Builders of chip-making tools need a small shut-off valve for the process gas lines in a gas box. It is a two-port, air-operated, normally closed ultra-high-purity diaphragm valve: control air opens it, and it must shut by itself when the air is lost. The gases are nitrogen, argon, hydrogen and dry chlorine, with vacuum during purging. No grease, rubber or rubbing contact may reach the gas, and the gas space must have no pockets that purge slowly. The air-operated part must be serviceable without opening the gas space, and a failed gas seal must be detectable from outside.

This is a premium product: purity and tightness come before cost. The maker is a precision turning shop with a cleanroom. It can pay for small press tools but not for casting or forging dies, and hand assembly allows only one part to be matched to each valve.

| Item | Target or limit |
|---|---|
| Volume | 5,000 a year |
| Gas pressure | Vacuum to 7.5 bar gauge, on either or both ports |
| Control air | Opens fully at 4.5 bar; supply reaches 7.5 bar |
| Nitrogen flow | At least 80 standard l/min at 2 bar gauge, 0.5 bar drop |
| Leakage to outside | At most 1×10⁻⁹ mbar·l/s helium |
| Life | 1 million cycles |
| Temperature | 0 to 55 °C |
| Height above base | At most 100 mm |
| Width across the line | At most 36 mm |
| Width more than 45 mm above base | Within a 32 mm circle, for air tubes |
| Mass | At most 420 g |
| Line ends | 1/4 inch female face seal, 9/16-18 UNF; sealing beads 70.6 ±0.5 mm apart, axis 11.2 mm above base |
| Air connection | 1/8 NPT female, on top |
| Mounting | Two M5 screws from below, 25.4 mm apart on a diagonal |

---

**What the valve has to overcome**

The hard case for shutting is full gas pressure on both ports, because it lifts the whole diaphragm. The hard case for opening is the lowest control air. I size for 8.6 bar of gas and 4.1 to 8.3 bar of air, so that the brief's limits leave a margin.

**Keeping the gas side still and clean**

1. *A metal diaphragm separates gas from mechanism.* A stem sliding through a ring would put rubber and rubbing in the gas. A bellows gives more travel than this valve needs, and its folds hold gas. With a diaphragm, only thin metal moves in the gas, and the spring, threads and rings stay outside.

2. *Two 0.1 mm foils, not one of 0.2 mm.* For the same curvature, bending stress rises with thickness, so a single 0.2 mm foil would bear twice the bending stress. The foils are cold-rolled nickel alloy C-22, 23 mm across, with a free dome 0.55 mm high. The dome has to lift itself, since nothing pulls it.

3. *A plastic crest makes the shut-off.* A PCTFE ring stands 0.1 mm above the diaphragm's clamping land. Its crest is 6.2 mm across and 0.35 mm wide: π × 6.2 × 0.35 = 6.8 mm².

4. *Half a millimetre of lift is enough.* It opens a ring gap of about 0.4 mm, or π × 6.2 × 0.4 ≈ 8 mm². The 4 mm risers have 12.6 mm², so the crest sets the flow. I estimate a Cv of 0.22.

5. *Straight drillings in a 316L body.* The inlet rises on the centreline and the outlet 7.5 mm to one side, which leaves 3.5 mm of steel between the risers. Each drilling runs 1 mm past the other's axis, so they meet fully.

**Clamping the foils without twisting them**

6. The rim is pinched metal to metal on a land 0.5 mm wide, from 20 to 21 mm diameter: 32 mm². An M27 x 1 bonnet nut tightened to 50 N·m gives 9 to 15 kN, for a torque factor of 0.2 to 0.12. That is 290 to 480 MPa on the land, above the yield of annealed 316L, so the land beds in. Gas at 8.6 bar lifts with only about 0.3 kN.

7. Turning the nut would drag the bonnet round and scuff the foils. Two keys on the bonnet therefore sit in keyways in the body.

**Line ends whose nuts cannot come off**

8. Each female nut pushes on a 12.65 mm collar and has a 9.1 mm rear bore, so it can only go on from the other end of the tube. I make the glands separately and butt weld them to the body, with equal 0.9 mm walls on both sides of the joint.

9. The nut must slide back to uncover the bead for inspection. Against a flat body face its mouth would still stand 0.55 mm beyond the bead. A recess 2.5 mm deep round each weld stub takes the nut's collar, and the bead then stands 1.95 mm clear.

**Spring against gas, air against spring**

10. *Spring.* A diaphragm held at 20 mm and pressed at 6.2 mm has an effective area of π/12 × (20² + 20 × 6.2 + 6.2²) = 147 mm². At 8.6 bar that is 127 N; the dome adds about 15 N and seal drag an estimated 40 N. The spring has 3 mm wire, 22.5 mm outside diameter, 2.5 active coils and 22.4 mm free length. At 38 N/mm it gives 248 N shut (6.5 mm squeezed) and 268 N open. About 66 N remains on the crest, or 10 MPa. With no gas, a spring 5% strong puts at most 260 / 6.8 = 38 MPa on it.

11. *Two pistons in line.* One piston filling the 32 mm circle, with the same 1.6 mm wall, would have a 28.8 mm bore and 609 mm² after the stem and air feed. At 4.5 bar it gives 274 N, only 6 N above the open spring and too little for seal drag. Two stages, with bores of 23.7 and 25.2 mm, give 876 mm² after three 5.2 mm stem areas, inside a 28.4 mm barrel. They cost height, which the brief has to spare. At 4.5 bar the thrust is 394 N.

12. *A fixed disc divides the stages.* Air above it and a vent below press it onto a step in the bore, so it needs no fastening. Air comes down the middle of the pistons and leaves through cross holes beneath each one.

13. *The seat is the closing stop.* Both pistons stay 0.9 mm above their floors when shut, so the spring's load reaches the crest. The opening stop is the upper piston's hub against the cap.

14. *Aluminium 6061-T6 for housing, cap, pistons and disc.* They hold about 17 cm³. In steel they would add about 90 g and bring the valve to 470 g.

15. *One matched part.* The crowned button between rod and foils comes in lengths from 7.8 to 8.2 mm, in 0.05 mm steps. The fitter picks the one that gives the stroke.

16. *A tell-tale.* If both foils crack, gas passes up the bonnet's bore and out through a hole in the housing's neck, where a sniffer finds it.

**Making 5,000 a year**

- Body: turned from remelted 316L bar, with land and seat pocket in one chucking; then milled, drilled and tapped.
- Glands, nuts, bonnet, bonnet nut: turned. Thread reliefs give the tools a run-out, and both kinds of nut are silvered inside against galling.
- Foils: blanked from strip, stretched with the rim held, and restruck. This needs only small press tools.
- Seat: turned from PCTFE rod. Button: turned from 17-4PH, age hardened, ground and polished.
- Housing: all seal bores and the cap thread in one chucking, so they share an axis. The bores widen at the vents, so rings pass those holes before they are squeezed.
- Cap, pistons and disc: turned from 6061-T6 bar, with their O-ring grooves, then drilled where air passes.
- Spring: coiled from stainless wire, ends ground square. Label: die-cut film.
- Bought: six FKM O-rings, namely one 21 x 1.5, two 22.5 x 1.5 and three 3.5 x 1.

**Order of assembly**

1. Slide the nuts onto the glands and weld the glands to the body under argon. Electropolish the gas passages, wash and dry.
2. In the cleanroom, press in the seat and stake the body's lip over it.
3. Lay on both foils, domes up, then the bonnet with its keys in the keyways. Tighten the bonnet nut.
4. Elsewhere, grease and fit the O-rings. Load the housing with lower piston, disc, upper piston and spring, and screw in the cap with removable threadlocker.
5. Gauge the stack and drop in the button that suits.
6. Hold the actuator open with air, to spare the seat, and screw it onto the bonnet with threadlocker.
7. Test stroke and helium leakage, then label and bag.

The actuator unscrews later without disturbing the bonnet nut, so the gas space stays closed.

**Check against the brief**

| Target | Verdict |
|---|---|
| Shuts against 7.5 bar on both ports | To be tested: a spring 5% weak leaves about 70 N on the crest, using estimated drag |
| Opens under vacuum | To be tested: depends on the formed height of the dome. At full vacuum the air presses with 0.1 × 147 ≈ 15 N, all of the dome's estimated 15 N, so its force must be worked out and, if short, the dome formed higher |
| Opens at 4.5 bar air | To be tested: 394 N against 281 N from a strong spring and up to 85 N of estimated drag with air pressing on the rings |
| Withstands 7.5 bar air | Met for strength: at 8.3 bar, with full gas pressure also lifting, up to 890 N on the housing's 0.85 mm wall (74 mm²) is 12 MPa, and up to 490 N on the lower piston's grooved hub (7.9 mm²) is 62 MPa, against a yield of at least 240 MPa. Tightness to be tested |
| Flow 80 l/min | To be tested; estimate 100 |
| Helium leakage | To be tested on every valve |
| 1 million cycles | To be tested |
| 0 to 55 °C | To be tested for seat tightness and creep: the crest's 38 MPa is about where PCTFE yields at room temperature, and heat weakens it. If it settles too far, the crest must be wider |
| Height 100 mm | Met: 89.4 |
| Width 36 mm | Met: 32 |
| 32 mm circle above 45 mm | Met: 28.4 |
| Mass 420 g | Met: about 380 |
| Beads 70.6 mm apart, axis 11.2 mm up | Met at nominal size; weld shrinkage must be measured and allowed for in the glands' length |
| Air port, mounting | Met: 1/8 NPT, two M5 25.4 mm apart on a diagonal |
| Clean gas space | Met for grease, rubber and sliding parts, which all lie outside the foils; purging to be tested |
| Nitrogen, argon, hydrogen, dry chlorine | 316L and C-22 suit dry chlorine at 55 °C; the seat's swelling in chlorine and the hard foils' life in hydrogen are to be tested |
| Service and leak detection | Met: the actuator unscrews above the bonnet nut, and a 1.5 mm hole in its neck lets a leak out |
| 5,000 a year | Met by the chosen processes; cost not worked out |

The weak spots come from my own choices and stay open. The foils work at an estimated 610 MPa, and up to 820 MPa with the highest dome or the hardest clamping, so they need full spring temper and their life is unproven: before release the stress must be set against the strip's fatigue strength, and the stroke or dome changed if it is too high. The crest has least load when both ports are at full pressure. The foils can be changed only in a cleanroom, and the staked seat is not made to be changed.

design.py (build123d, millimetres) builds the pieces and their assembly, and ends with product, the parts list, where each made piece names the folder of its shop programs. Its other words: bodies: what moves as one, the first standing still; joins: how the copies of a body hold; joints: a tree, each at 0 in the pose drawn; flexible: thin and springy; stops: copies that meet at the end of a range; springs: their two ends; order: each copy with the way it comes from, and how far; show: about six seconds of the product at work; set: formed after fitting; bends: pressed aside as the other moves; yearly: how many are made in a year; spec: the ratings, loads, sizes and flows of such a product.

FILE: design.py
"""Air-operated, normally closed UHP diaphragm valve with two 1/4 inch female face seal ends."""
from math import radians, tan

from build123d import *


BREAK = 0.3  # chamfer on plain edges
LEAD = 0.75  # chamfer at the start of a thread
PLAY = 0.08  # on the diameter of steel pieces that slide or spigot
AIR_PLAY = 0.12  # the same in the actuator; anodising takes up a third of it
FINE_PITCH = 1
RELIEF, RELIEF_UNDER, RELIEF_OVER = 2, 1.5, 0.2  # thread relief: width, diameter under a male and over a female thread
POINT = 140  # drill point angle

# Ends: face seal 1/4 female, 9/16-18 UNF
FACE_TO_FACE, TUBE_D, TUBE_BORE = 70.6, 8.9, 4.6
WELD_D, WELD_BORE, WELD_L, FLARE = 8.4, 6.6, 1.5, 60  # weld ends: wall 0.9, and the nut clears the crown
HEAD_D, HEAD_L, COLLAR_D, COLLAR_L = 11.4, 4.8, 12.65, 1.5
SEAL_BEAD_D, SEAL_BEAD_H, SEAL_BEAD_R = 7.85, 0.4, 1
NUT_AF, NUT_L, NUT_BACK_BORE, NUT_MOUTH = 19.05, 20.6, 9.1, 12.7
NUT_CORNER_D, NUT_COLLAR_D, NUT_COLLAR_L, NUT_BEVEL = 21.7, 18.6, 2.7, 0.9
NUT_THREAD, NUT_PITCH, NUT_THREAD_Z = 14.29, 1.411, 12.4
NUT_CORE, NUT_RELIEF_Z = 12.9, 9.6  # the plain bore reaches past the gasket and centres it
TEST_HOLE_D, TEST_HOLE_Z = 2, 7.1
INLET_NUT_TURN, OUTLET_NUT_TURN = 34, -76  # test holes, downward from the front

# Body
BODY_AF, BODY_D, BODY_H, BODY_FACE_D, BODY_BEVEL = 30.5, 38.1, 22.4, 30.2, 2.2
PORT_Z = BODY_H / 2
BOSS_THREAD, BOSS_TOP = 27, 32  # M27 x 1
KEY_W, KEYWAY_L = 5, 3  # two keyways hold the bonnet against turning on the diaphragms
BEAD_D, BEAD_Z, BEAD_FALL = 21, 34, 0.2  # sealing land, and the slope that centres the rim
CHAMBER_D, CHAMBER_Z = 20, 32.7
LIP_T, LIP_H, LIP_TUCK = 0.4, 0.7, 0.2  # staked inward over the seat
ORIFICE, OUTLET_X, OVERRUN = 4, 7.5, 1  # each passage runs a little past the other's axis
PORTS = ((-1, 0), (1, OUTLET_X))  # inlet and outlet: side of the body, x of the riser
TREPAN_D, TREPAN_DEPTH = 19.2, 2.5  # round the weld stub; takes the nut's collar to uncover the bead
MOUNT_THREAD, MOUNT_PITCH, MOUNT_CIRCLE, MOUNT_ANGLE = 5, 0.8, 25.4, 45  # two M5
MOUNT_THREAD_L, MOUNT_DEPTH = 7, 9.5
MOUNTS = [place.position for place in PolarLocations(MOUNT_CIRCLE / 2, 2, MOUNT_ANGLE).locations]
ARROW_HALF = [(8.2, 0), (3.2, 2.8), (3.2, 1.25), (-3, 1.25), (-4.8, 2.8), (-7.6, 2.8), (-5.6, 0)]
ARROW = ARROW_HALF + [(x, -y) for x, y in ARROW_HALF[-2:0:-1]]
ARROW_LINE, ARROW_DEPTH = 0.25, 0.12

# Seat, diaphragms and button
STROKE = 0.5  # opens 8.3 mm2 over the crest, Cv about 0.22
SEAT_D, SEAT_BORE, SEAT_H, SEAT_GRIP = 8.4, 4.2, 3.1, 0.08
CREST_D, CREST_W, CREST_H, SEAT_RISE = 6.2, 0.35, 0.3, 0.1  # 32 MPa empty, 10 with 8.6 bar on both ports
FOIL_D, FOIL_T, PLIES = 23, 0.1, 2  # a sealing ply and a backing ply
FOIL_BEND, FREE_DOME = 0.8, 0.55  # clamped, the dome rises to 0.6 and springs open against full vacuum
BUTTON_D, BUTTON_H, BUTTON_R = 10, 8, 50  # the middle one of lengths in steps of 0.05, which set the stroke
SHUT_DOME = SEAT_RISE - CREST_D**2 / (8 * BUTTON_R)  # shut, the crown pinches the plies on the crest

# Bonnet, from its clamping face
BONNET_D, SHOULDER_Z = 19.6, 8.1
FLANGE_D, FLANGE_TOP, PILOT_L = 25.7, 3.9, 1.8
KEY_L, KEY_GAP, KEY_PLAY, PILOT_MOUTH = 3, 23.3, 0.2, 23.5  # two keys stand below the pilot
NECK_THREAD = 16  # M16 x 1
DOME_ROOM, WEEP_D, WEEP_DROP = 1, 1, 1.3

# Bonnet nut, for a 1 3/16 inch spanner, and its label
CLAMP_AF, CLAMP_D, CLAMP_TOP_D, CLAMP_H, CLAMP_HEX_H, CLAMP_R = 30.16, 31.7, 30, 16.8, 12.6, 2
CLAMP_BORE, CLAMP_TURN = 19.8, -5
CLAMP_ROOF = 13.3
LABEL_W, LABEL_T, LABEL_R, LABEL_WRAP, LABEL_TURN = 12.2, 0.1, 1.5, 165, -76

# Housing, from the end of its neck
HOUSING_Z, HOUSING_TURN = 43.6, -65
BARREL_D, HOUSING_H, NECK_D, NECK_AF, NECK_H = 28.4, 43.4, 22.2, 20, 9.1
VENT_D, VENT_ZS, LEAK_D, LEAK_Z = 0.8, (16.3, 30.6), 1.5, 6.3
SOCKET_H, FLOOR_Z, STEP_Z, BORE_TOP = 7.4, 10.8, 17, 29.5
LOWER_BORE, UPPER_BORE, STEM_BORE = 23.7, 25.2, 5.2  # two stages, 876 mm2: 362 N at 60 psig
LEAD_IN, LOWER_MOUTH, MOUTH_Z = 0.8, 24.2, 15.7  # the O-rings pass the vents before they are squeezed
CAP_THREAD, CAP_PITCH, CAP_THREAD_L = 26.5, 0.75, 8.5  # M26.5 x 0.75; engages with the spring slack

# Cap, from the seam
CAP_H, CAP_R, CAP_TURN, SEAM = 2.4, 1.8, -53, 0.1
CAP_RELIEF, CAP_LEAD = 1.5, 0.5
PIN_D, PIN_CIRCLE = 4.2, 16.6
PIN_HOLES = [(side * PIN_CIRCLE / 2, 0, CAP_H) for side in (-1, 1)]  # for a pin wrench
PIN_DEPTH = 2.8
AIR_THREAD, AIR_CORE, AIR_PITCH, AIR_TAPER, AIR_MOUTH = 10.13, 8.85, 0.941, 1 / 16, 11.3  # 1/8-27 NPT, at the top face
AIR_THREAD_L, AIR_DRILL, AIR_DEPTH, AIR_WAY = 8, 8.3, 10, 1.5
SKIRT_BORE, ROOF, HUB_D, STOP_DEPTH, SPIGOT_L = 23.7, 2, 15.3, 10, 4.5

# Pistons, middle disc and seals
RIM_SEAL = {"cord": 1.5, "width": 2, "depth": 1.3, "stretch": 0.1}  # 13% squeeze
STEM_SEAL = {"cord": 1, "width": 1.4, "depth": 0.85, "stretch": 0}  # 15% squeeze
SEALS = {LOWER_BORE: RIM_SEAL, UPPER_BORE: RIM_SEAL, STEM_BORE: STEM_SEAL}
PISTON_T, PISTON_GAP, DISC_T, RIM_BREAK = 3.8, 0.9, 3.8, 0.2
POCKET_D, POCKET_H, CUP_DEPTH = 10, 1.5, 5.5
FEED_D, FEED_DROP = 1, 0.7  # cross holes that let the air out just under each piston

# Spring: 248 N +-5% shut, against 142 N of gas and dome and 40 N of seal drag; 268 N open
SPRING = {"wire": 3, "outer": 22.5, "active_coils": 2.5, "free_length": 22.4}

# Heights of the pieces' origins, valve shut
SEAT_Z = BEAD_Z + SEAT_RISE - SEAT_H
BONNET_Z = BEAD_Z + PLIES * FOIL_T
BUTTON_Z = BONNET_Z + SHUT_DOME
CLAMP_Z = BONNET_Z + FLANGE_TOP - CLAMP_ROOF
LOWER_Z = HOUSING_Z + FLOOR_Z + PISTON_GAP
DISC_Z = HOUSING_Z + STEP_Z
UPPER_Z = DISC_Z + DISC_T + PISTON_GAP
SPRING_Z = UPPER_Z + PISTON_T
CAP_Z = HOUSING_Z + HOUSING_H

# Sizes that follow from the others
GLAND_L = (FACE_TO_FACE - BODY_AF) / 2
FLARE_L = (WELD_BORE - TUBE_BORE) / 2 / tan(radians(FLARE / 2))
NUT_WALL = NUT_L - NUT_MOUTH - HEAD_L
NUT_X = FACE_TO_FACE / 2 + NUT_MOUTH - NUT_L
BONNET_H = HOUSING_Z + SOCKET_H - BONNET_Z
SEAT_SUNK = CHAMBER_Z - SEAT_Z
PILOT_BORE, KEY_Z = FOIL_D + PLAY, -PILOT_L - KEY_L
CAP_CORE, CAP_NECK = CAP_THREAD - CAP_PITCH, CAP_THREAD - RELIEF_UNDER * CAP_PITCH
STEM_D = STEM_BORE - AIR_PLAY
ROD_L = LOWER_Z - BUTTON_Z - BUTTON_H
LOWER_H = UPPER_Z + POCKET_H - LOWER_Z
UPPER_H = CAP_Z - STOP_DEPTH - STROKE - UPPER_Z
SPRING_L = CAP_Z - ROOF - SPRING_Z
ROD_SEAL_Z = -PISTON_GAP - (FLOOR_Z - SOCKET_H) / 2
HUB_SEAL_Z = DISC_Z - LOWER_Z + (DISC_T - STROKE) / 2
SPIGOT_SEAL_Z = STEM_SEAL["width"] + BREAK - STOP_DEPTH - SPIGOT_L
FEED_ZS = (-FEED_DROP, UPPER_Z - LOWER_Z)
AIR_WAY_END = -FEED_DROP - FEED_D
AIR_END, AIR_SMALL_END = CAP_H - AIR_THREAD_L, AIR_THREAD - AIR_TAPER * AIR_THREAD_L

ON_BASE = (Align.CENTER, Align.CENTER, Align.MIN)


def half_section(*corners):
    """The section of a turned piece, from (diameter, height) corners."""
    Polygon(*[(d / 2, z) for d, z in corners], align=None)


def rims(piece, *corners):
    """The round edges at the given (diameter, height) corners."""
    return [edge for edge in piece.edges().filter_by(GeomType.CIRCLE) for d, z in corners
            if abs(edge.radius - d / 2) < 0.001 and (edge.arc_center - Vector(0, 0, z)).length < 0.001]


def point_length(d):
    return d / 2 / tan(radians(POINT / 2))


def drilled(mouth, along, d, depth):
    """A hole that ends in the drill's point."""
    with Locations(Plane(mouth, z_dir=along)):
        Cylinder(d / 2, depth, align=ON_BASE, mode=Mode.SUBTRACT)
        with Locations((0, 0, depth)):
            Cone(d / 2, 0, point_length(d), align=ON_BASE, mode=Mode.SUBTRACT)


def seal_groove(bore, z):
    """The groove, in a half section, for an O-ring that seals in this bore."""
    with Locations((bore / 2, z)):
        Rectangle(2 * SEALS[bore]["depth"], SEALS[bore]["width"], mode=Mode.SUBTRACT)


def groove_root(bore):
    return bore - 2 * SEALS[bore]["depth"]


def make_body(tuck=LIP_TUCK):
    """With no tuck the lip stands upright, as it does until the seat is in."""
    neck, lip_d, lip_top = BOSS_THREAD - RELIEF_UNDER, SEAT_D + 2 * LIP_T, CHAMBER_Z + LIP_H
    with BuildPart() as body:
        with BuildSketch(Plane.XZ):
            half_section((0, 0), (BODY_FACE_D, 0), (BODY_D, BODY_BEVEL), (BODY_D, BODY_H - BODY_BEVEL),
                         (BODY_FACE_D, BODY_H), (neck, BODY_H), (neck, BODY_H + RELIEF), (BOSS_THREAD, BODY_H + RELIEF),
                         (BOSS_THREAD, BOSS_TOP), (FOIL_D, BOSS_TOP), (FOIL_D, BEAD_Z - BEAD_FALL), (BEAD_D, BEAD_Z),
                         (CHAMBER_D, BEAD_Z), (CHAMBER_D, CHAMBER_Z), (lip_d, CHAMBER_Z), (lip_d - 2 * tuck, lip_top),
                         (SEAT_D - 2 * tuck, lip_top), (SEAT_D, CHAMBER_Z), (SEAT_D, SEAT_Z), (0, SEAT_Z))
        revolve(axis=Axis.Z)
        chamfer(rims(body, (BOSS_THREAD, BOSS_TOP)), LEAD)
        chamfer(rims(body, (SEAT_D, SEAT_Z)), RIM_BREAK)  # fills the room behind the seat's lead-in
        Box(BODY_AF, BODY_AF, BEAD_Z, align=ON_BASE, mode=Mode.INTERSECT)
        for side, riser_x in PORTS:
            port = Plane((side * BODY_AF / 2, 0, PORT_Z), z_dir=(-side, 0, 0))
            with BuildSketch(port):
                Circle(TREPAN_D / 2)
                Circle(WELD_D / 2, mode=Mode.SUBTRACT)
            extrude(amount=TREPAN_DEPTH, mode=Mode.SUBTRACT)
            with Locations(port):
                Cylinder(WELD_BORE / 2, WELD_L, align=ON_BASE, mode=Mode.SUBTRACT)
            with Locations(port.offset(WELD_L)):
                Cone(WELD_BORE / 2, TUBE_BORE / 2, FLARE_L, align=ON_BASE, mode=Mode.SUBTRACT)
            drilled(port.origin, port.z_dir, TUBE_BORE, BODY_AF / 2 - riser_x + OVERRUN)
            drilled((riser_x, 0, CHAMBER_Z), (0, 0, -1), ORIFICE, CHAMBER_Z - PORT_Z + OVERRUN)
            with BuildSketch(Plane.YZ.offset(side * PILOT_BORE / 2)):  # keyway
                with Locations((0, BOSS_TOP)):
                    SlotCenterToCenter(2 * KEYWAY_L, KEY_W, rotation=90)
            extrude(amount=side * (BOSS_THREAD - FOIL_D), mode=Mode.SUBTRACT)
        for mount in MOUNTS:
            drilled(mount, (0, 0, 1), MOUNT_THREAD - MOUNT_PITCH, MOUNT_DEPTH)
        with Locations(*MOUNTS):
            Cylinder(MOUNT_THREAD / 2, MOUNT_THREAD_L, align=ON_BASE, mode=Mode.SUBTRACT)
        with BuildSketch(Plane.XZ.offset(BODY_AF / 2)):  # flow arrow
            with Locations((0, PORT_Z)):
                arrow = Polygon(*ARROW, align=None)
            offset(arrow, ARROW_LINE / 2)
            offset(arrow, -ARROW_LINE / 2, mode=Mode.SUBTRACT)
        extrude(amount=-ARROW_DEPTH, mode=Mode.SUBTRACT)
    return body.part


def make_gland():
    back, face = GLAND_L - HEAD_L, GLAND_L - SEAL_BEAD_H
    with BuildPart() as gland:
        with BuildSketch(Plane.XZ):
            half_section((WELD_BORE, 0), (WELD_D, 0), (TUBE_D, WELD_L), (TUBE_D, back), (COLLAR_D, back),
                         (COLLAR_D, back + COLLAR_L), (HEAD_D, back + COLLAR_L), (HEAD_D, face), (TUBE_BORE, face),
                         (TUBE_BORE, WELD_L + FLARE_L), (WELD_BORE, WELD_L))
            with Locations((SEAL_BEAD_D / 2, GLAND_L - SEAL_BEAD_R)):  # bead that bites the gasket
                Circle(SEAL_BEAD_R)
        revolve(axis=Axis.Z)
        chamfer(rims(gland, (HEAD_D, face)), BREAK)
    return gland.part


def make_female_nut():
    relief_d = NUT_THREAD + RELIEF_OVER
    with BuildPart() as nut:
        with BuildSketch(Plane.XZ):
            half_section((NUT_BACK_BORE, 0), (NUT_COLLAR_D, 0), (NUT_COLLAR_D, NUT_COLLAR_L),
                         (NUT_CORNER_D, NUT_COLLAR_L + NUT_BEVEL), (NUT_CORNER_D, NUT_L - NUT_BEVEL),
                         (NUT_COLLAR_D, NUT_L), (NUT_THREAD, NUT_L), (NUT_THREAD, NUT_THREAD_Z),
                         (relief_d, NUT_THREAD_Z), (relief_d, NUT_RELIEF_Z), (NUT_CORE, NUT_RELIEF_Z),
                         (NUT_CORE, NUT_WALL), (NUT_BACK_BORE, NUT_WALL))
        revolve(axis=Axis.Z)
        chamfer(rims(nut, (NUT_COLLAR_D, 0), (NUT_THREAD, NUT_L), (NUT_BACK_BORE, 0), (NUT_BACK_BORE, NUT_WALL)), BREAK)
        with BuildSketch():
            RegularPolygon(NUT_AF / 2, 6, major_radius=False)
        extrude(amount=NUT_L, mode=Mode.INTERSECT)
        with Locations(Location((0, 0, TEST_HOLE_Z), (90, 0, 0))):  # helium leak test holes
            Hole(TEST_HOLE_D / 2)
    return nut.part


def make_seat():
    outside = SEAT_D + SEAT_GRIP
    neck = outside - 2 * LIP_TUCK
    with BuildPart() as seat:
        with BuildSketch(Plane.XZ):
            half_section((SEAT_BORE, 0), (outside, 0), (outside, SEAT_SUNK), (neck, SEAT_SUNK + LIP_H),
                         (neck, SEAT_H - CREST_H), (CREST_D + CREST_W, SEAT_H), (CREST_D - CREST_W, SEAT_H),
                         (SEAT_BORE, SEAT_H - CREST_H))
        revolve(axis=Axis.Z)
        chamfer(rims(seat, (outside, 0)), RIM_BREAK)
    return seat.part


def foil_line(z, rise=FREE_DOME):
    """The diaphragm's underside from axis to edge, raised by z."""
    land = (CHAMBER_D / 2, z)
    with BuildLine(mode=Mode.PRIVATE) as line:
        TangentArc((0, z + rise), land, tangent=(1, 0))
        Polyline(land, (BEAD_D / 2, z), (FOIL_D / 2, z - BEAD_FALL))
        fillet(line.vertices().sort_by_distance(land)[0], FOIL_BEND)
    return line.wire()


def make_diaphragm():
    under, over = foil_line(0), foil_line(FOIL_T)
    with BuildPart() as diaphragm:
        with BuildSketch(Plane.XZ):
            with BuildLine():
                add([under, over])
                Line(under @ 0, over @ 0)
                Line(under @ 1, over @ 1)
            make_face()
        revolve(axis=Axis.Z)
    return diaphragm.part


def make_button():
    d = BUTTON_D - PLAY
    with BuildPart() as button:
        with BuildSketch(Plane.XZ):
            Rectangle(d / 2, BUTTON_H, align=Align.MIN)
            with Locations((0, BUTTON_R)):  # crown
                Circle(BUTTON_R, mode=Mode.INTERSECT)
        revolve(axis=Axis.Z)
        chamfer(button.faces().filter_by(GeomType.CYLINDER).edges().filter_by(GeomType.CIRCLE), BREAK)
    return button.part


def make_bonnet():
    """Its clamping face is flat, and pinches the diaphragms on the sealing land alone."""
    nose_d, nose_z = NECK_THREAD - RELIEF_UNDER, BONNET_H - RELIEF
    with BuildPart() as bonnet:
        with BuildSketch(Plane.XZ):
            half_section((BUTTON_D, DOME_ROOM), (CHAMBER_D, 0), (PILOT_BORE, 0),
                         (PILOT_BORE, BREAK - PILOT_L), (PILOT_MOUTH, -PILOT_L), (PILOT_MOUTH, KEY_Z),
                         (FLANGE_D, KEY_Z), (FLANGE_D, FLANGE_TOP), (BONNET_D, FLANGE_TOP),
                         (BONNET_D, SHOULDER_Z), (nose_d, SHOULDER_Z), (nose_d, SHOULDER_Z + RELIEF),
                         (NECK_THREAD, SHOULDER_Z + RELIEF), (NECK_THREAD, nose_z - LEAD), (nose_d, nose_z),
                         (nose_d, BONNET_H), (BUTTON_D, BONNET_H))
        revolve(axis=Axis.Z)
        chamfer(rims(bonnet, (FLANGE_D, FLANGE_TOP), (BONNET_D, SHOULDER_Z), (BUTTON_D, BONNET_H)), BREAK)
        with BuildSketch(Plane.XY.offset(KEY_Z)):  # the skirt is cut back to two keys
            Circle(FLANGE_D)
            with GridLocations(KEY_GAP + KEY_W, 0, 2, 1):
                Rectangle(KEY_W, KEY_W - KEY_PLAY, mode=Mode.SUBTRACT)
        extrude(amount=KEY_L, mode=Mode.SUBTRACT)
        with Locations(Location((0, 0, BONNET_H - WEEP_DROP), (0, 90, 0))):  # leads a leak to the hole in the neck
            Hole(WEEP_D / 2)
    return bonnet.part


def make_bonnet_nut():
    relief_d, relief_z = BOSS_THREAD + RELIEF_OVER, CLAMP_ROOF - RELIEF
    with BuildPart() as nut:
        with BuildSketch(Plane.XZ):
            half_section((BOSS_THREAD, 0), (CLAMP_D, 0), (CLAMP_D, CLAMP_HEX_H), (CLAMP_TOP_D, CLAMP_HEX_H + BREAK),
                         (CLAMP_TOP_D, CLAMP_H), (CLAMP_BORE, CLAMP_H), (CLAMP_BORE, CLAMP_ROOF),
                         (relief_d, CLAMP_ROOF), (relief_d, relief_z), (BOSS_THREAD, relief_z))
        revolve(axis=Axis.Z)
        fillet(rims(nut, (CLAMP_TOP_D, CLAMP_H)), CLAMP_R)
        chamfer(rims(nut, (BOSS_THREAD, 0), (CLAMP_D, 0), (CLAMP_BORE, CLAMP_ROOF)), BREAK)
        with BuildSketch():
            RegularPolygon(CLAMP_AF / 2, 6, major_radius=False)
        extrude(amount=CLAMP_H, mode=Mode.INTERSECT)
    return nut.part


def make_label():
    # A plain arc over the nut's corners; the film also sticks down on the flats
    with BuildPart() as label:
        with BuildSketch(Plane.XZ):
            with Locations((CLAMP_D / 2, 0)):
                Rectangle(LABEL_T, LABEL_W, align=Align.MIN)
        revolve(axis=Axis.Z, revolution_arc=LABEL_WRAP)
        fillet(label.edges().sort_by(SortBy.LENGTH)[:4], LABEL_R)
    return label.part


def make_housing():
    socket_d, cap_relief_d, thread_z = NECK_THREAD + RELIEF_OVER, CAP_THREAD + RELIEF_OVER, HOUSING_H - CAP_THREAD_L
    with BuildPart() as housing:
        with BuildSketch(Plane.XZ):
            half_section((STEM_BORE, 0), (NECK_D, 0), (NECK_D, NECK_H), (BARREL_D, NECK_H), (BARREL_D, HOUSING_H),
                         (STEM_BORE, HOUSING_H))
        revolve(axis=Axis.Z)
        with BuildSketch(Plane.XZ):  # socket for the bonnet, and the stepped cylinder
            half_section((0, 0), (NECK_THREAD, 0), (NECK_THREAD, SOCKET_H - RELIEF), (socket_d, SOCKET_H - RELIEF),
                         (socket_d, SOCKET_H), (0, SOCKET_H))
            half_section((0, FLOOR_Z), (LOWER_BORE, FLOOR_Z), (LOWER_BORE, MOUTH_Z - LEAD_IN), (LOWER_MOUTH, MOUTH_Z),
                         (LOWER_MOUTH, STEP_Z), (UPPER_BORE, STEP_Z), (UPPER_BORE, BORE_TOP - LEAD_IN),
                         (CAP_CORE, BORE_TOP), (CAP_CORE, thread_z - RELIEF), (cap_relief_d, thread_z - RELIEF),
                         (cap_relief_d, thread_z), (CAP_THREAD, thread_z), (CAP_THREAD, HOUSING_H), (0, HOUSING_H))
        revolve(axis=Axis.Z, mode=Mode.SUBTRACT)
        chamfer(rims(housing, (NECK_D, 0), (NECK_THREAD, 0), (BARREL_D, NECK_H), (STEM_BORE, FLOOR_Z)), BREAK)
        chamfer(rims(housing, (BARREL_D, HOUSING_H)), SEAM)
        with BuildSketch():  # spanner flats
            Circle(BARREL_D / 2)
            Rectangle(BARREL_D, NECK_AF, mode=Mode.SUBTRACT)
        extrude(amount=NECK_H, mode=Mode.SUBTRACT)
        with BuildSketch(Plane.YZ):  # vents over the pistons, and the leak detection hole
            with Locations(*[(0, z) for z in VENT_ZS]):
                Circle(VENT_D / 2)
            with Locations((0, LEAK_Z)):
                Circle(LEAK_D / 2)
        extrude(amount=BARREL_D, mode=Mode.SUBTRACT)
    return housing.part


def make_cap():
    tip = -STOP_DEPTH - SPIGOT_L
    with BuildPart() as cap:
        with BuildSketch(Plane.XZ):
            half_section((AIR_WAY, tip), (STEM_D, tip), (STEM_D, -STOP_DEPTH), (HUB_D, -STOP_DEPTH), (HUB_D, -ROOF),
                         (SKIRT_BORE, -ROOF), (SKIRT_BORE, -CAP_THREAD_L), (CAP_THREAD, -CAP_THREAD_L),
                         (CAP_THREAD, -CAP_RELIEF), (CAP_NECK, -CAP_RELIEF), (CAP_NECK, 0), (BARREL_D, 0),
                         (BARREL_D, CAP_H), (AIR_WAY, CAP_H))
            seal_groove(STEM_BORE, SPIGOT_SEAL_Z)
        revolve(axis=Axis.Z)
        fillet(rims(cap, (BARREL_D, CAP_H)), CAP_R)
        chamfer(rims(cap, (STEM_D, tip)), BREAK)
        chamfer(rims(cap, (CAP_THREAD, -CAP_THREAD_L)), CAP_LEAD)
        drilled((0, 0, CAP_H), (0, 0, -1), AIR_DRILL, AIR_DEPTH)
        with Locations((0, 0, CAP_H)):  # the thread is cut with its taper, and drawn plain at its small end
            CounterSinkHole(AIR_SMALL_END / 2, AIR_MOUTH / 2, AIR_THREAD_L, 90)
        for mouth in PIN_HOLES:
            drilled(mouth, (0, 0, -1), PIN_D, PIN_DEPTH)
    return cap.part


def make_lower_piston():
    rim = LOWER_BORE - AIR_PLAY
    with BuildPart() as piston:
        with BuildSketch(Plane.XZ):
            half_section((0, -ROD_L), (STEM_D, -ROD_L), (STEM_D, 0), (rim, 0), (rim, PISTON_T), (STEM_D, PISTON_T),
                         (STEM_D, LOWER_H), (0, LOWER_H))
            seal_groove(STEM_BORE, ROD_SEAL_Z)
            seal_groove(LOWER_BORE, PISTON_T / 2)
            seal_groove(STEM_BORE, HUB_SEAL_Z)
        revolve(axis=Axis.Z)
        chamfer(rims(piston, (STEM_D, -ROD_L), (rim, 0), (rim, PISTON_T), (STEM_D, LOWER_H)), RIM_BREAK)
        drilled((0, 0, LOWER_H), (0, 0, -1), AIR_WAY, LOWER_H - AIR_WAY_END)
        with Locations(*[Location((0, 0, z), (0, 90, 0)) for z in FEED_ZS]):
            Hole(FEED_D / 2)
    return piston.part


def make_middle_disc():
    """Air above it and the vent below keep it on the step of the bore."""
    rim = UPPER_BORE - AIR_PLAY
    with BuildPart() as disc:
        with BuildSketch(Plane.XZ):
            half_section((STEM_BORE, 0), (rim, 0), (rim, DISC_T), (STEM_BORE, DISC_T))
            seal_groove(UPPER_BORE, DISC_T / 2)
        revolve(axis=Axis.Z)
        chamfer(rims(disc, (rim, 0), (rim, DISC_T)), RIM_BREAK)
        chamfer(rims(disc, (STEM_BORE, 0)), BREAK)
    return disc.part


def make_upper_piston():
    rim, cup_z = UPPER_BORE - AIR_PLAY, UPPER_H - CUP_DEPTH
    with BuildPart() as piston:
        with BuildSketch(Plane.XZ):
            half_section((AIR_WAY, POCKET_H), (POCKET_D, POCKET_H), (POCKET_D, 0), (rim, 0), (rim, PISTON_T),
                         (HUB_D, PISTON_T), (HUB_D, UPPER_H), (STEM_BORE, UPPER_H), (STEM_BORE, cup_z), (AIR_WAY, cup_z))
            seal_groove(UPPER_BORE, PISTON_T / 2)
        revolve(axis=Axis.Z)
        chamfer(rims(piston, (rim, 0), (rim, PISTON_T)), RIM_BREAK)
        chamfer(rims(piston, (HUB_D, UPPER_H), (STEM_BORE, UPPER_H)), BREAK)
    return piston.part


def make_spring():
    with BuildPart() as spring:
        Cylinder(SPRING["outer"] / 2, SPRING_L, align=ON_BASE)
        Hole(SPRING["outer"] / 2 - SPRING["wire"])
    return spring.part


def make_o_ring(bore):
    cord = SEALS[bore]["cord"]
    with BuildPart() as ring:
        Torus((groove_root(bore) + cord) / 2, cord / 2)
    return ring.part


if __name__ == "__main__":
    gland, female_nut, diaphragm = make_gland(), make_female_nut(), make_diaphragm()
    stem_ring, upper_ring = make_o_ring(STEM_BORE), make_o_ring(UPPER_BORE)
    inlet = Location((0, 0, PORT_Z), (INLET_NUT_TURN, -90, 0))
    outlet = Location((0, 0, PORT_Z), (OUTLET_NUT_TURN, 90, 0))
    assembly = Compound(children=[
        Location() * make_body(),  # Body-1
        *[port * Pos(Z=BODY_AF / 2) * gland for port in (inlet, outlet)],  # Gland
        *[port * Pos(Z=NUT_X) * female_nut for port in (inlet, outlet)],  # Female nut
        Pos(Z=SEAT_Z) * make_seat(),  # Seat-1
        *[Pos(Z=BEAD_Z + ply * FOIL_T) * diaphragm for ply in range(PLIES)],  # Diaphragm
        Pos(Z=BUTTON_Z) * make_button(),  # Button-1
        Pos(Z=BONNET_Z) * make_bonnet(),  # Bonnet-1
        Pos(Z=CLAMP_Z) * Rot(Z=CLAMP_TURN) * make_bonnet_nut(),  # Bonnet nut-1
        Pos(Z=CLAMP_Z) * Rot(Z=LABEL_TURN - LABEL_WRAP / 2) * make_label(),  # Label-1
        Pos(Z=HOUSING_Z) * Rot(Z=HOUSING_TURN) * make_housing(),  # Housing-1
        Pos(Z=LOWER_Z) * make_lower_piston(),  # Lower piston-1
        Pos(Z=DISC_Z) * make_middle_disc(),  # Middle disc-1
        Pos(Z=UPPER_Z) * make_upper_piston(),  # Upper piston-1
        Pos(Z=SPRING_Z) * make_spring(),  # Spring-1
        Pos(Z=CAP_Z) * Rot(Z=CAP_TURN) * make_cap(),  # Cap-1
        Pos(Z=LOWER_Z + PISTON_T / 2) * make_o_ring(LOWER_BORE),  # Lower O-ring-1
        Pos(Z=DISC_Z + DISC_T / 2) * upper_ring,  # Upper O-ring-1
        Pos(Z=UPPER_Z + PISTON_T / 2) * upper_ring,  # Upper O-ring-2
        Pos(Z=LOWER_Z + ROD_SEAL_Z) * stem_ring,  # Small O-ring-1
        Pos(Z=LOWER_Z + HUB_SEAL_Z) * stem_ring,  # Small O-ring-2
        Pos(Z=CAP_Z + SPIGOT_SEAL_Z) * stem_ring,  # Small O-ring-3
    ])


def thread(male, d, pitch, start, end):
    return {"male": male, "d": d, "pitch": pitch, "from": [0, 0, start], "to": [0, 0, end]}


def o_ring(bore):
    size = f"{groove_root(bore) - SEALS[bore]['stretch']:g}x{SEALS[bore]['cord']}"
    return {"bought": f"ORING {size}", "material": "rubber FKM", "finish": "black rubber"}


def from_above(*copies):
    return [{"put": [copy], "from": [0, 0, 1], "travel": 60} for copy in copies]


def with_rings(name, copy, *rings):
    # The rings are endless, and are greased and stretched into their grooves
    return {"group": name, "steps": [{"put": [copy]}, {"put": list(rings), "in_place": "opened"}]}


ENDS = (("inlet", 1, -1), ("outlet", 2, 1))  # name, copy number, side
NUT_SLIDE = NUT_X - BODY_AF / 2 + TREPAN_DEPTH
DIAPHRAGMS = [f"Diaphragm-{ply + 1}" for ply in range(PLIES)]
WETTED = ["Body-1", "Gland-1", "Gland-2", "Seat-1", "Diaphragm-1"]

product = {
    "name": "Pneumatic UHP diaphragm valve",
    "yearly": 5000,
    "pieces": {
        # Only the body's lip round the seat is formed after fitting
        "Body": {"folder": "body", "material": "stainless steel 316L", "finish": "stainless steel", "set": True,
                 "threads": [thread(True, BOSS_THREAD, FINE_PITCH, BODY_H + RELIEF, BOSS_TOP)]},
        "Gland": {"folder": "gland", "material": "stainless steel 316L", "finish": "polished stainless steel"},
        "Female nut": {"folder": "female_nut", "material": "stainless steel 316", "finish": "stainless steel",
                       "threads": [thread(False, NUT_THREAD, NUT_PITCH, NUT_THREAD_Z, NUT_L)]},
        "Seat": {"folder": "seat", "material": "PCTFE", "finish": "white plastic"},
        "Diaphragm": {"folder": "diaphragm", "material": "nickel alloy C-22", "finish": "polished stainless steel",
                      "flexible": True},
        "Button": {"folder": "button", "material": "stainless steel 17-4PH", "finish": "stainless steel"},
        "Bonnet": {"folder": "bonnet", "material": "stainless steel 316", "finish": "stainless steel",
                   "threads": [thread(True, NECK_THREAD, FINE_PITCH, SHOULDER_Z + RELIEF, BONNET_H - RELIEF)]},
        "Bonnet nut": {"folder": "bonnet_nut", "material": "stainless steel 316", "finish": "stainless steel",
                       "threads": [thread(False, BOSS_THREAD, FINE_PITCH, 0, CLAMP_ROOF - RELIEF)]},
        "Label": {"folder": "label", "material": "PET", "finish": "#a9a88f plastic", "flexible": True},
        "Housing": {"folder": "housing", "material": "aluminium 6061-T6", "finish": "aluminium",
                    "threads": [thread(False, NECK_THREAD, FINE_PITCH, 0, SOCKET_H - RELIEF),
                                thread(False, CAP_THREAD, CAP_PITCH, HOUSING_H - CAP_THREAD_L, HOUSING_H)]},
        "Cap": {"folder": "cap", "material": "aluminium 6061-T6", "finish": "aluminium",
                "threads": [thread(True, CAP_THREAD, CAP_PITCH, -CAP_THREAD_L, -CAP_RELIEF),
                            thread(False, AIR_SMALL_END, AIR_PITCH, AIR_END, CAP_H)]},
        "Lower piston": {"folder": "lower_piston", "material": "aluminium 6061-T6", "finish": "aluminium"},
        "Middle disc": {"folder": "middle_disc", "material": "aluminium 6061-T6", "finish": "aluminium"},
        "Upper piston": {"folder": "upper_piston", "material": "aluminium 6061-T6", "finish": "aluminium"},
        "Spring": {"folder": "spring", "material": "stainless steel 304", "finish": "stainless steel"},  # spring temper wire
        "Lower O-ring": o_ring(LOWER_BORE),
        "Upper O-ring": o_ring(UPPER_BORE),
        "Small O-ring": o_ring(STEM_BORE),
    },
    "bodies": {
        "frame": ["Body-1"],
        # Button and pistons are not joined: spring and dome hold them end to end
        "stem": ["Button-1", "Lower piston-1", "Upper piston-1", "Lower O-ring-1", "Upper O-ring-2",
                 "Small O-ring-1", "Small O-ring-2"],
        **{f"{end} nut": [f"Female nut-{n}"] for end, n, _ in ENDS},
    },
    # The butt welds are autogenous TIG, purged with argon; body and gland turn in line under a fixed torch
    "joins": [["Gland-1", "Body-1", "weld"], ["Gland-2", "Body-1", "weld"],
              ["Housing-1", "Bonnet-1", "glue"], ["Cap-1", "Housing-1", "glue"],  # removable threadlocker
              ["Seat-1", "Body-1", "press"], ["Body-1", "Seat-1", "stake"],
              ["Label-1", "Bonnet nut-1", "glue"]],  # self-adhesive
    "joints": [
        {"name": "lift", "type": "slide", "on": "frame", "moves": "stem", "at": [0, 0, LOWER_Z], "axis": [0, 0, 1],
         "range": [0, STROKE]},
        *[{"name": end, "type": "turn-slide", "on": "frame", "moves": f"{end} nut", "at": [side * NUT_X, 0, PORT_Z],
           "axis": [-side, 0, 0], "range": {"slide": [0, NUT_SLIDE]}} for end, _, side in ENDS],
    ],
    "stops": [
        {"joint": "lift", "at": 0, "between": ["Button-1", DIAPHRAGMS[-1]]},  # the seat bears it
        {"joint": "lift", "at": STROKE, "between": ["Upper piston-1", "Cap-1"]},
        *[{"joint": f"{end}.slide", "at": 0, "between": [f"Female nut-{n}", f"Gland-{n}"]} for end, n, _ in ENDS],
        *[{"joint": f"{end}.slide", "at": NUT_SLIDE, "between": [f"Female nut-{n}", "Body-1"]} for end, n, _ in ENDS],
    ],
    "springs": [{"copy": "Spring-1", "from": ["stem", [0, 0, SPRING_Z]], "to": ["frame", [0, 0, SPRING_Z + SPRING_L]]}],
    "bends": [[ply, "Button-1"] for ply in DIAPHRAGMS],
    # Bonnet nut (50 N m), cap and actuator (15 N m each) are screwed to their shoulders, not pushed on
    "order": [
        {"put": ["Body-1"]},
        *[step for end, n, side in ENDS for step in (
            {"group": end, "steps": [{"put": [f"Female nut-{n}"]},
                                     {"put": [f"Gland-{n}"], "from": [side, 0, 0], "travel": 40}]},
            {"put": [f"@{end}"], "from": [side, 0, 0], "travel": 20})],
        *from_above("Seat-1", *DIAPHRAGMS, "Bonnet-1", "Bonnet nut-1"),
        with_rings("lower piston", "Lower piston-1", "Lower O-ring-1", "Small O-ring-1", "Small O-ring-2"),
        with_rings("disc", "Middle disc-1", "Upper O-ring-1"),
        with_rings("upper piston", "Upper piston-1", "Upper O-ring-2"),
        with_rings("cap", "Cap-1", "Small O-ring-3"),
        {"group": "actuator", "steps": [
            {"put": ["Housing-1"]},
            *from_above("@lower piston", "@disc", "@upper piston", "Spring-1", "@cap")]},
        *from_above("Button-1"),  # picked by length, from the gauged depth of the seat and reach of the lifted rod
        *from_above("@actuator"),  # held open by air, to spare the seat
        {"put": ["Label-1"], "from": [0.25, -1, 0], "travel": 30},
    ],
    "show": [
        {"move": {"inlet.slide": NUT_SLIDE, "outlet.slide": NUT_SLIDE}, "seconds": 1},
        {"move": {"inlet.slide": 0, "outlet.slide": 0, "inlet.turn": -360, "outlet.turn": -360}, "seconds": 2},
        *[{"move": {"lift": lift}, "seconds": 0.75} for lift in (STROKE, 0, STROKE, 0)],
    ],
    "spec": {
        "mates": [*[[f"Gland-{n}", "face seal 1/4 female", [side * FACE_TO_FACE / 2, 0, PORT_Z], [side, 0, 0]]
                    for _, n, side in ENDS],
                  ["Cap-1", "1/8 NPT"], ["Body-1", "M5"]],
        "vacuum": WETTED, "wetted": WETTED, "meets": ["N2", "Ar", "H2", "Cl2"],
        "mbar": 1e-6, "bar": 8.6, "bake_c": 65, "range_c": [-10, 65], "size": [96, 32, 89.4], "grams": 380,
        "flows": [{"of": "nitrogen", "bar": 8.6, "in": [1 - FACE_TO_FACE / 2, 0, PORT_Z],
                   "out": [FACE_TO_FACE / 2 - 1, 0, PORT_Z], "open": {"lift": STROKE}, "shut": {"lift": 0},
                   "bore": ORIFICE}],  # of the risers; over the seat the gas passes a ring gap of 0.4
        "loads": [{"in": "Body-1", "bar": 8.6}, {"in": "Housing-1", "bar": 8.3}],
        "work": [{"drive": "lift", "by": "fluid", "out": "lift", "travel": STROKE, "rated": 362}],
    },
}
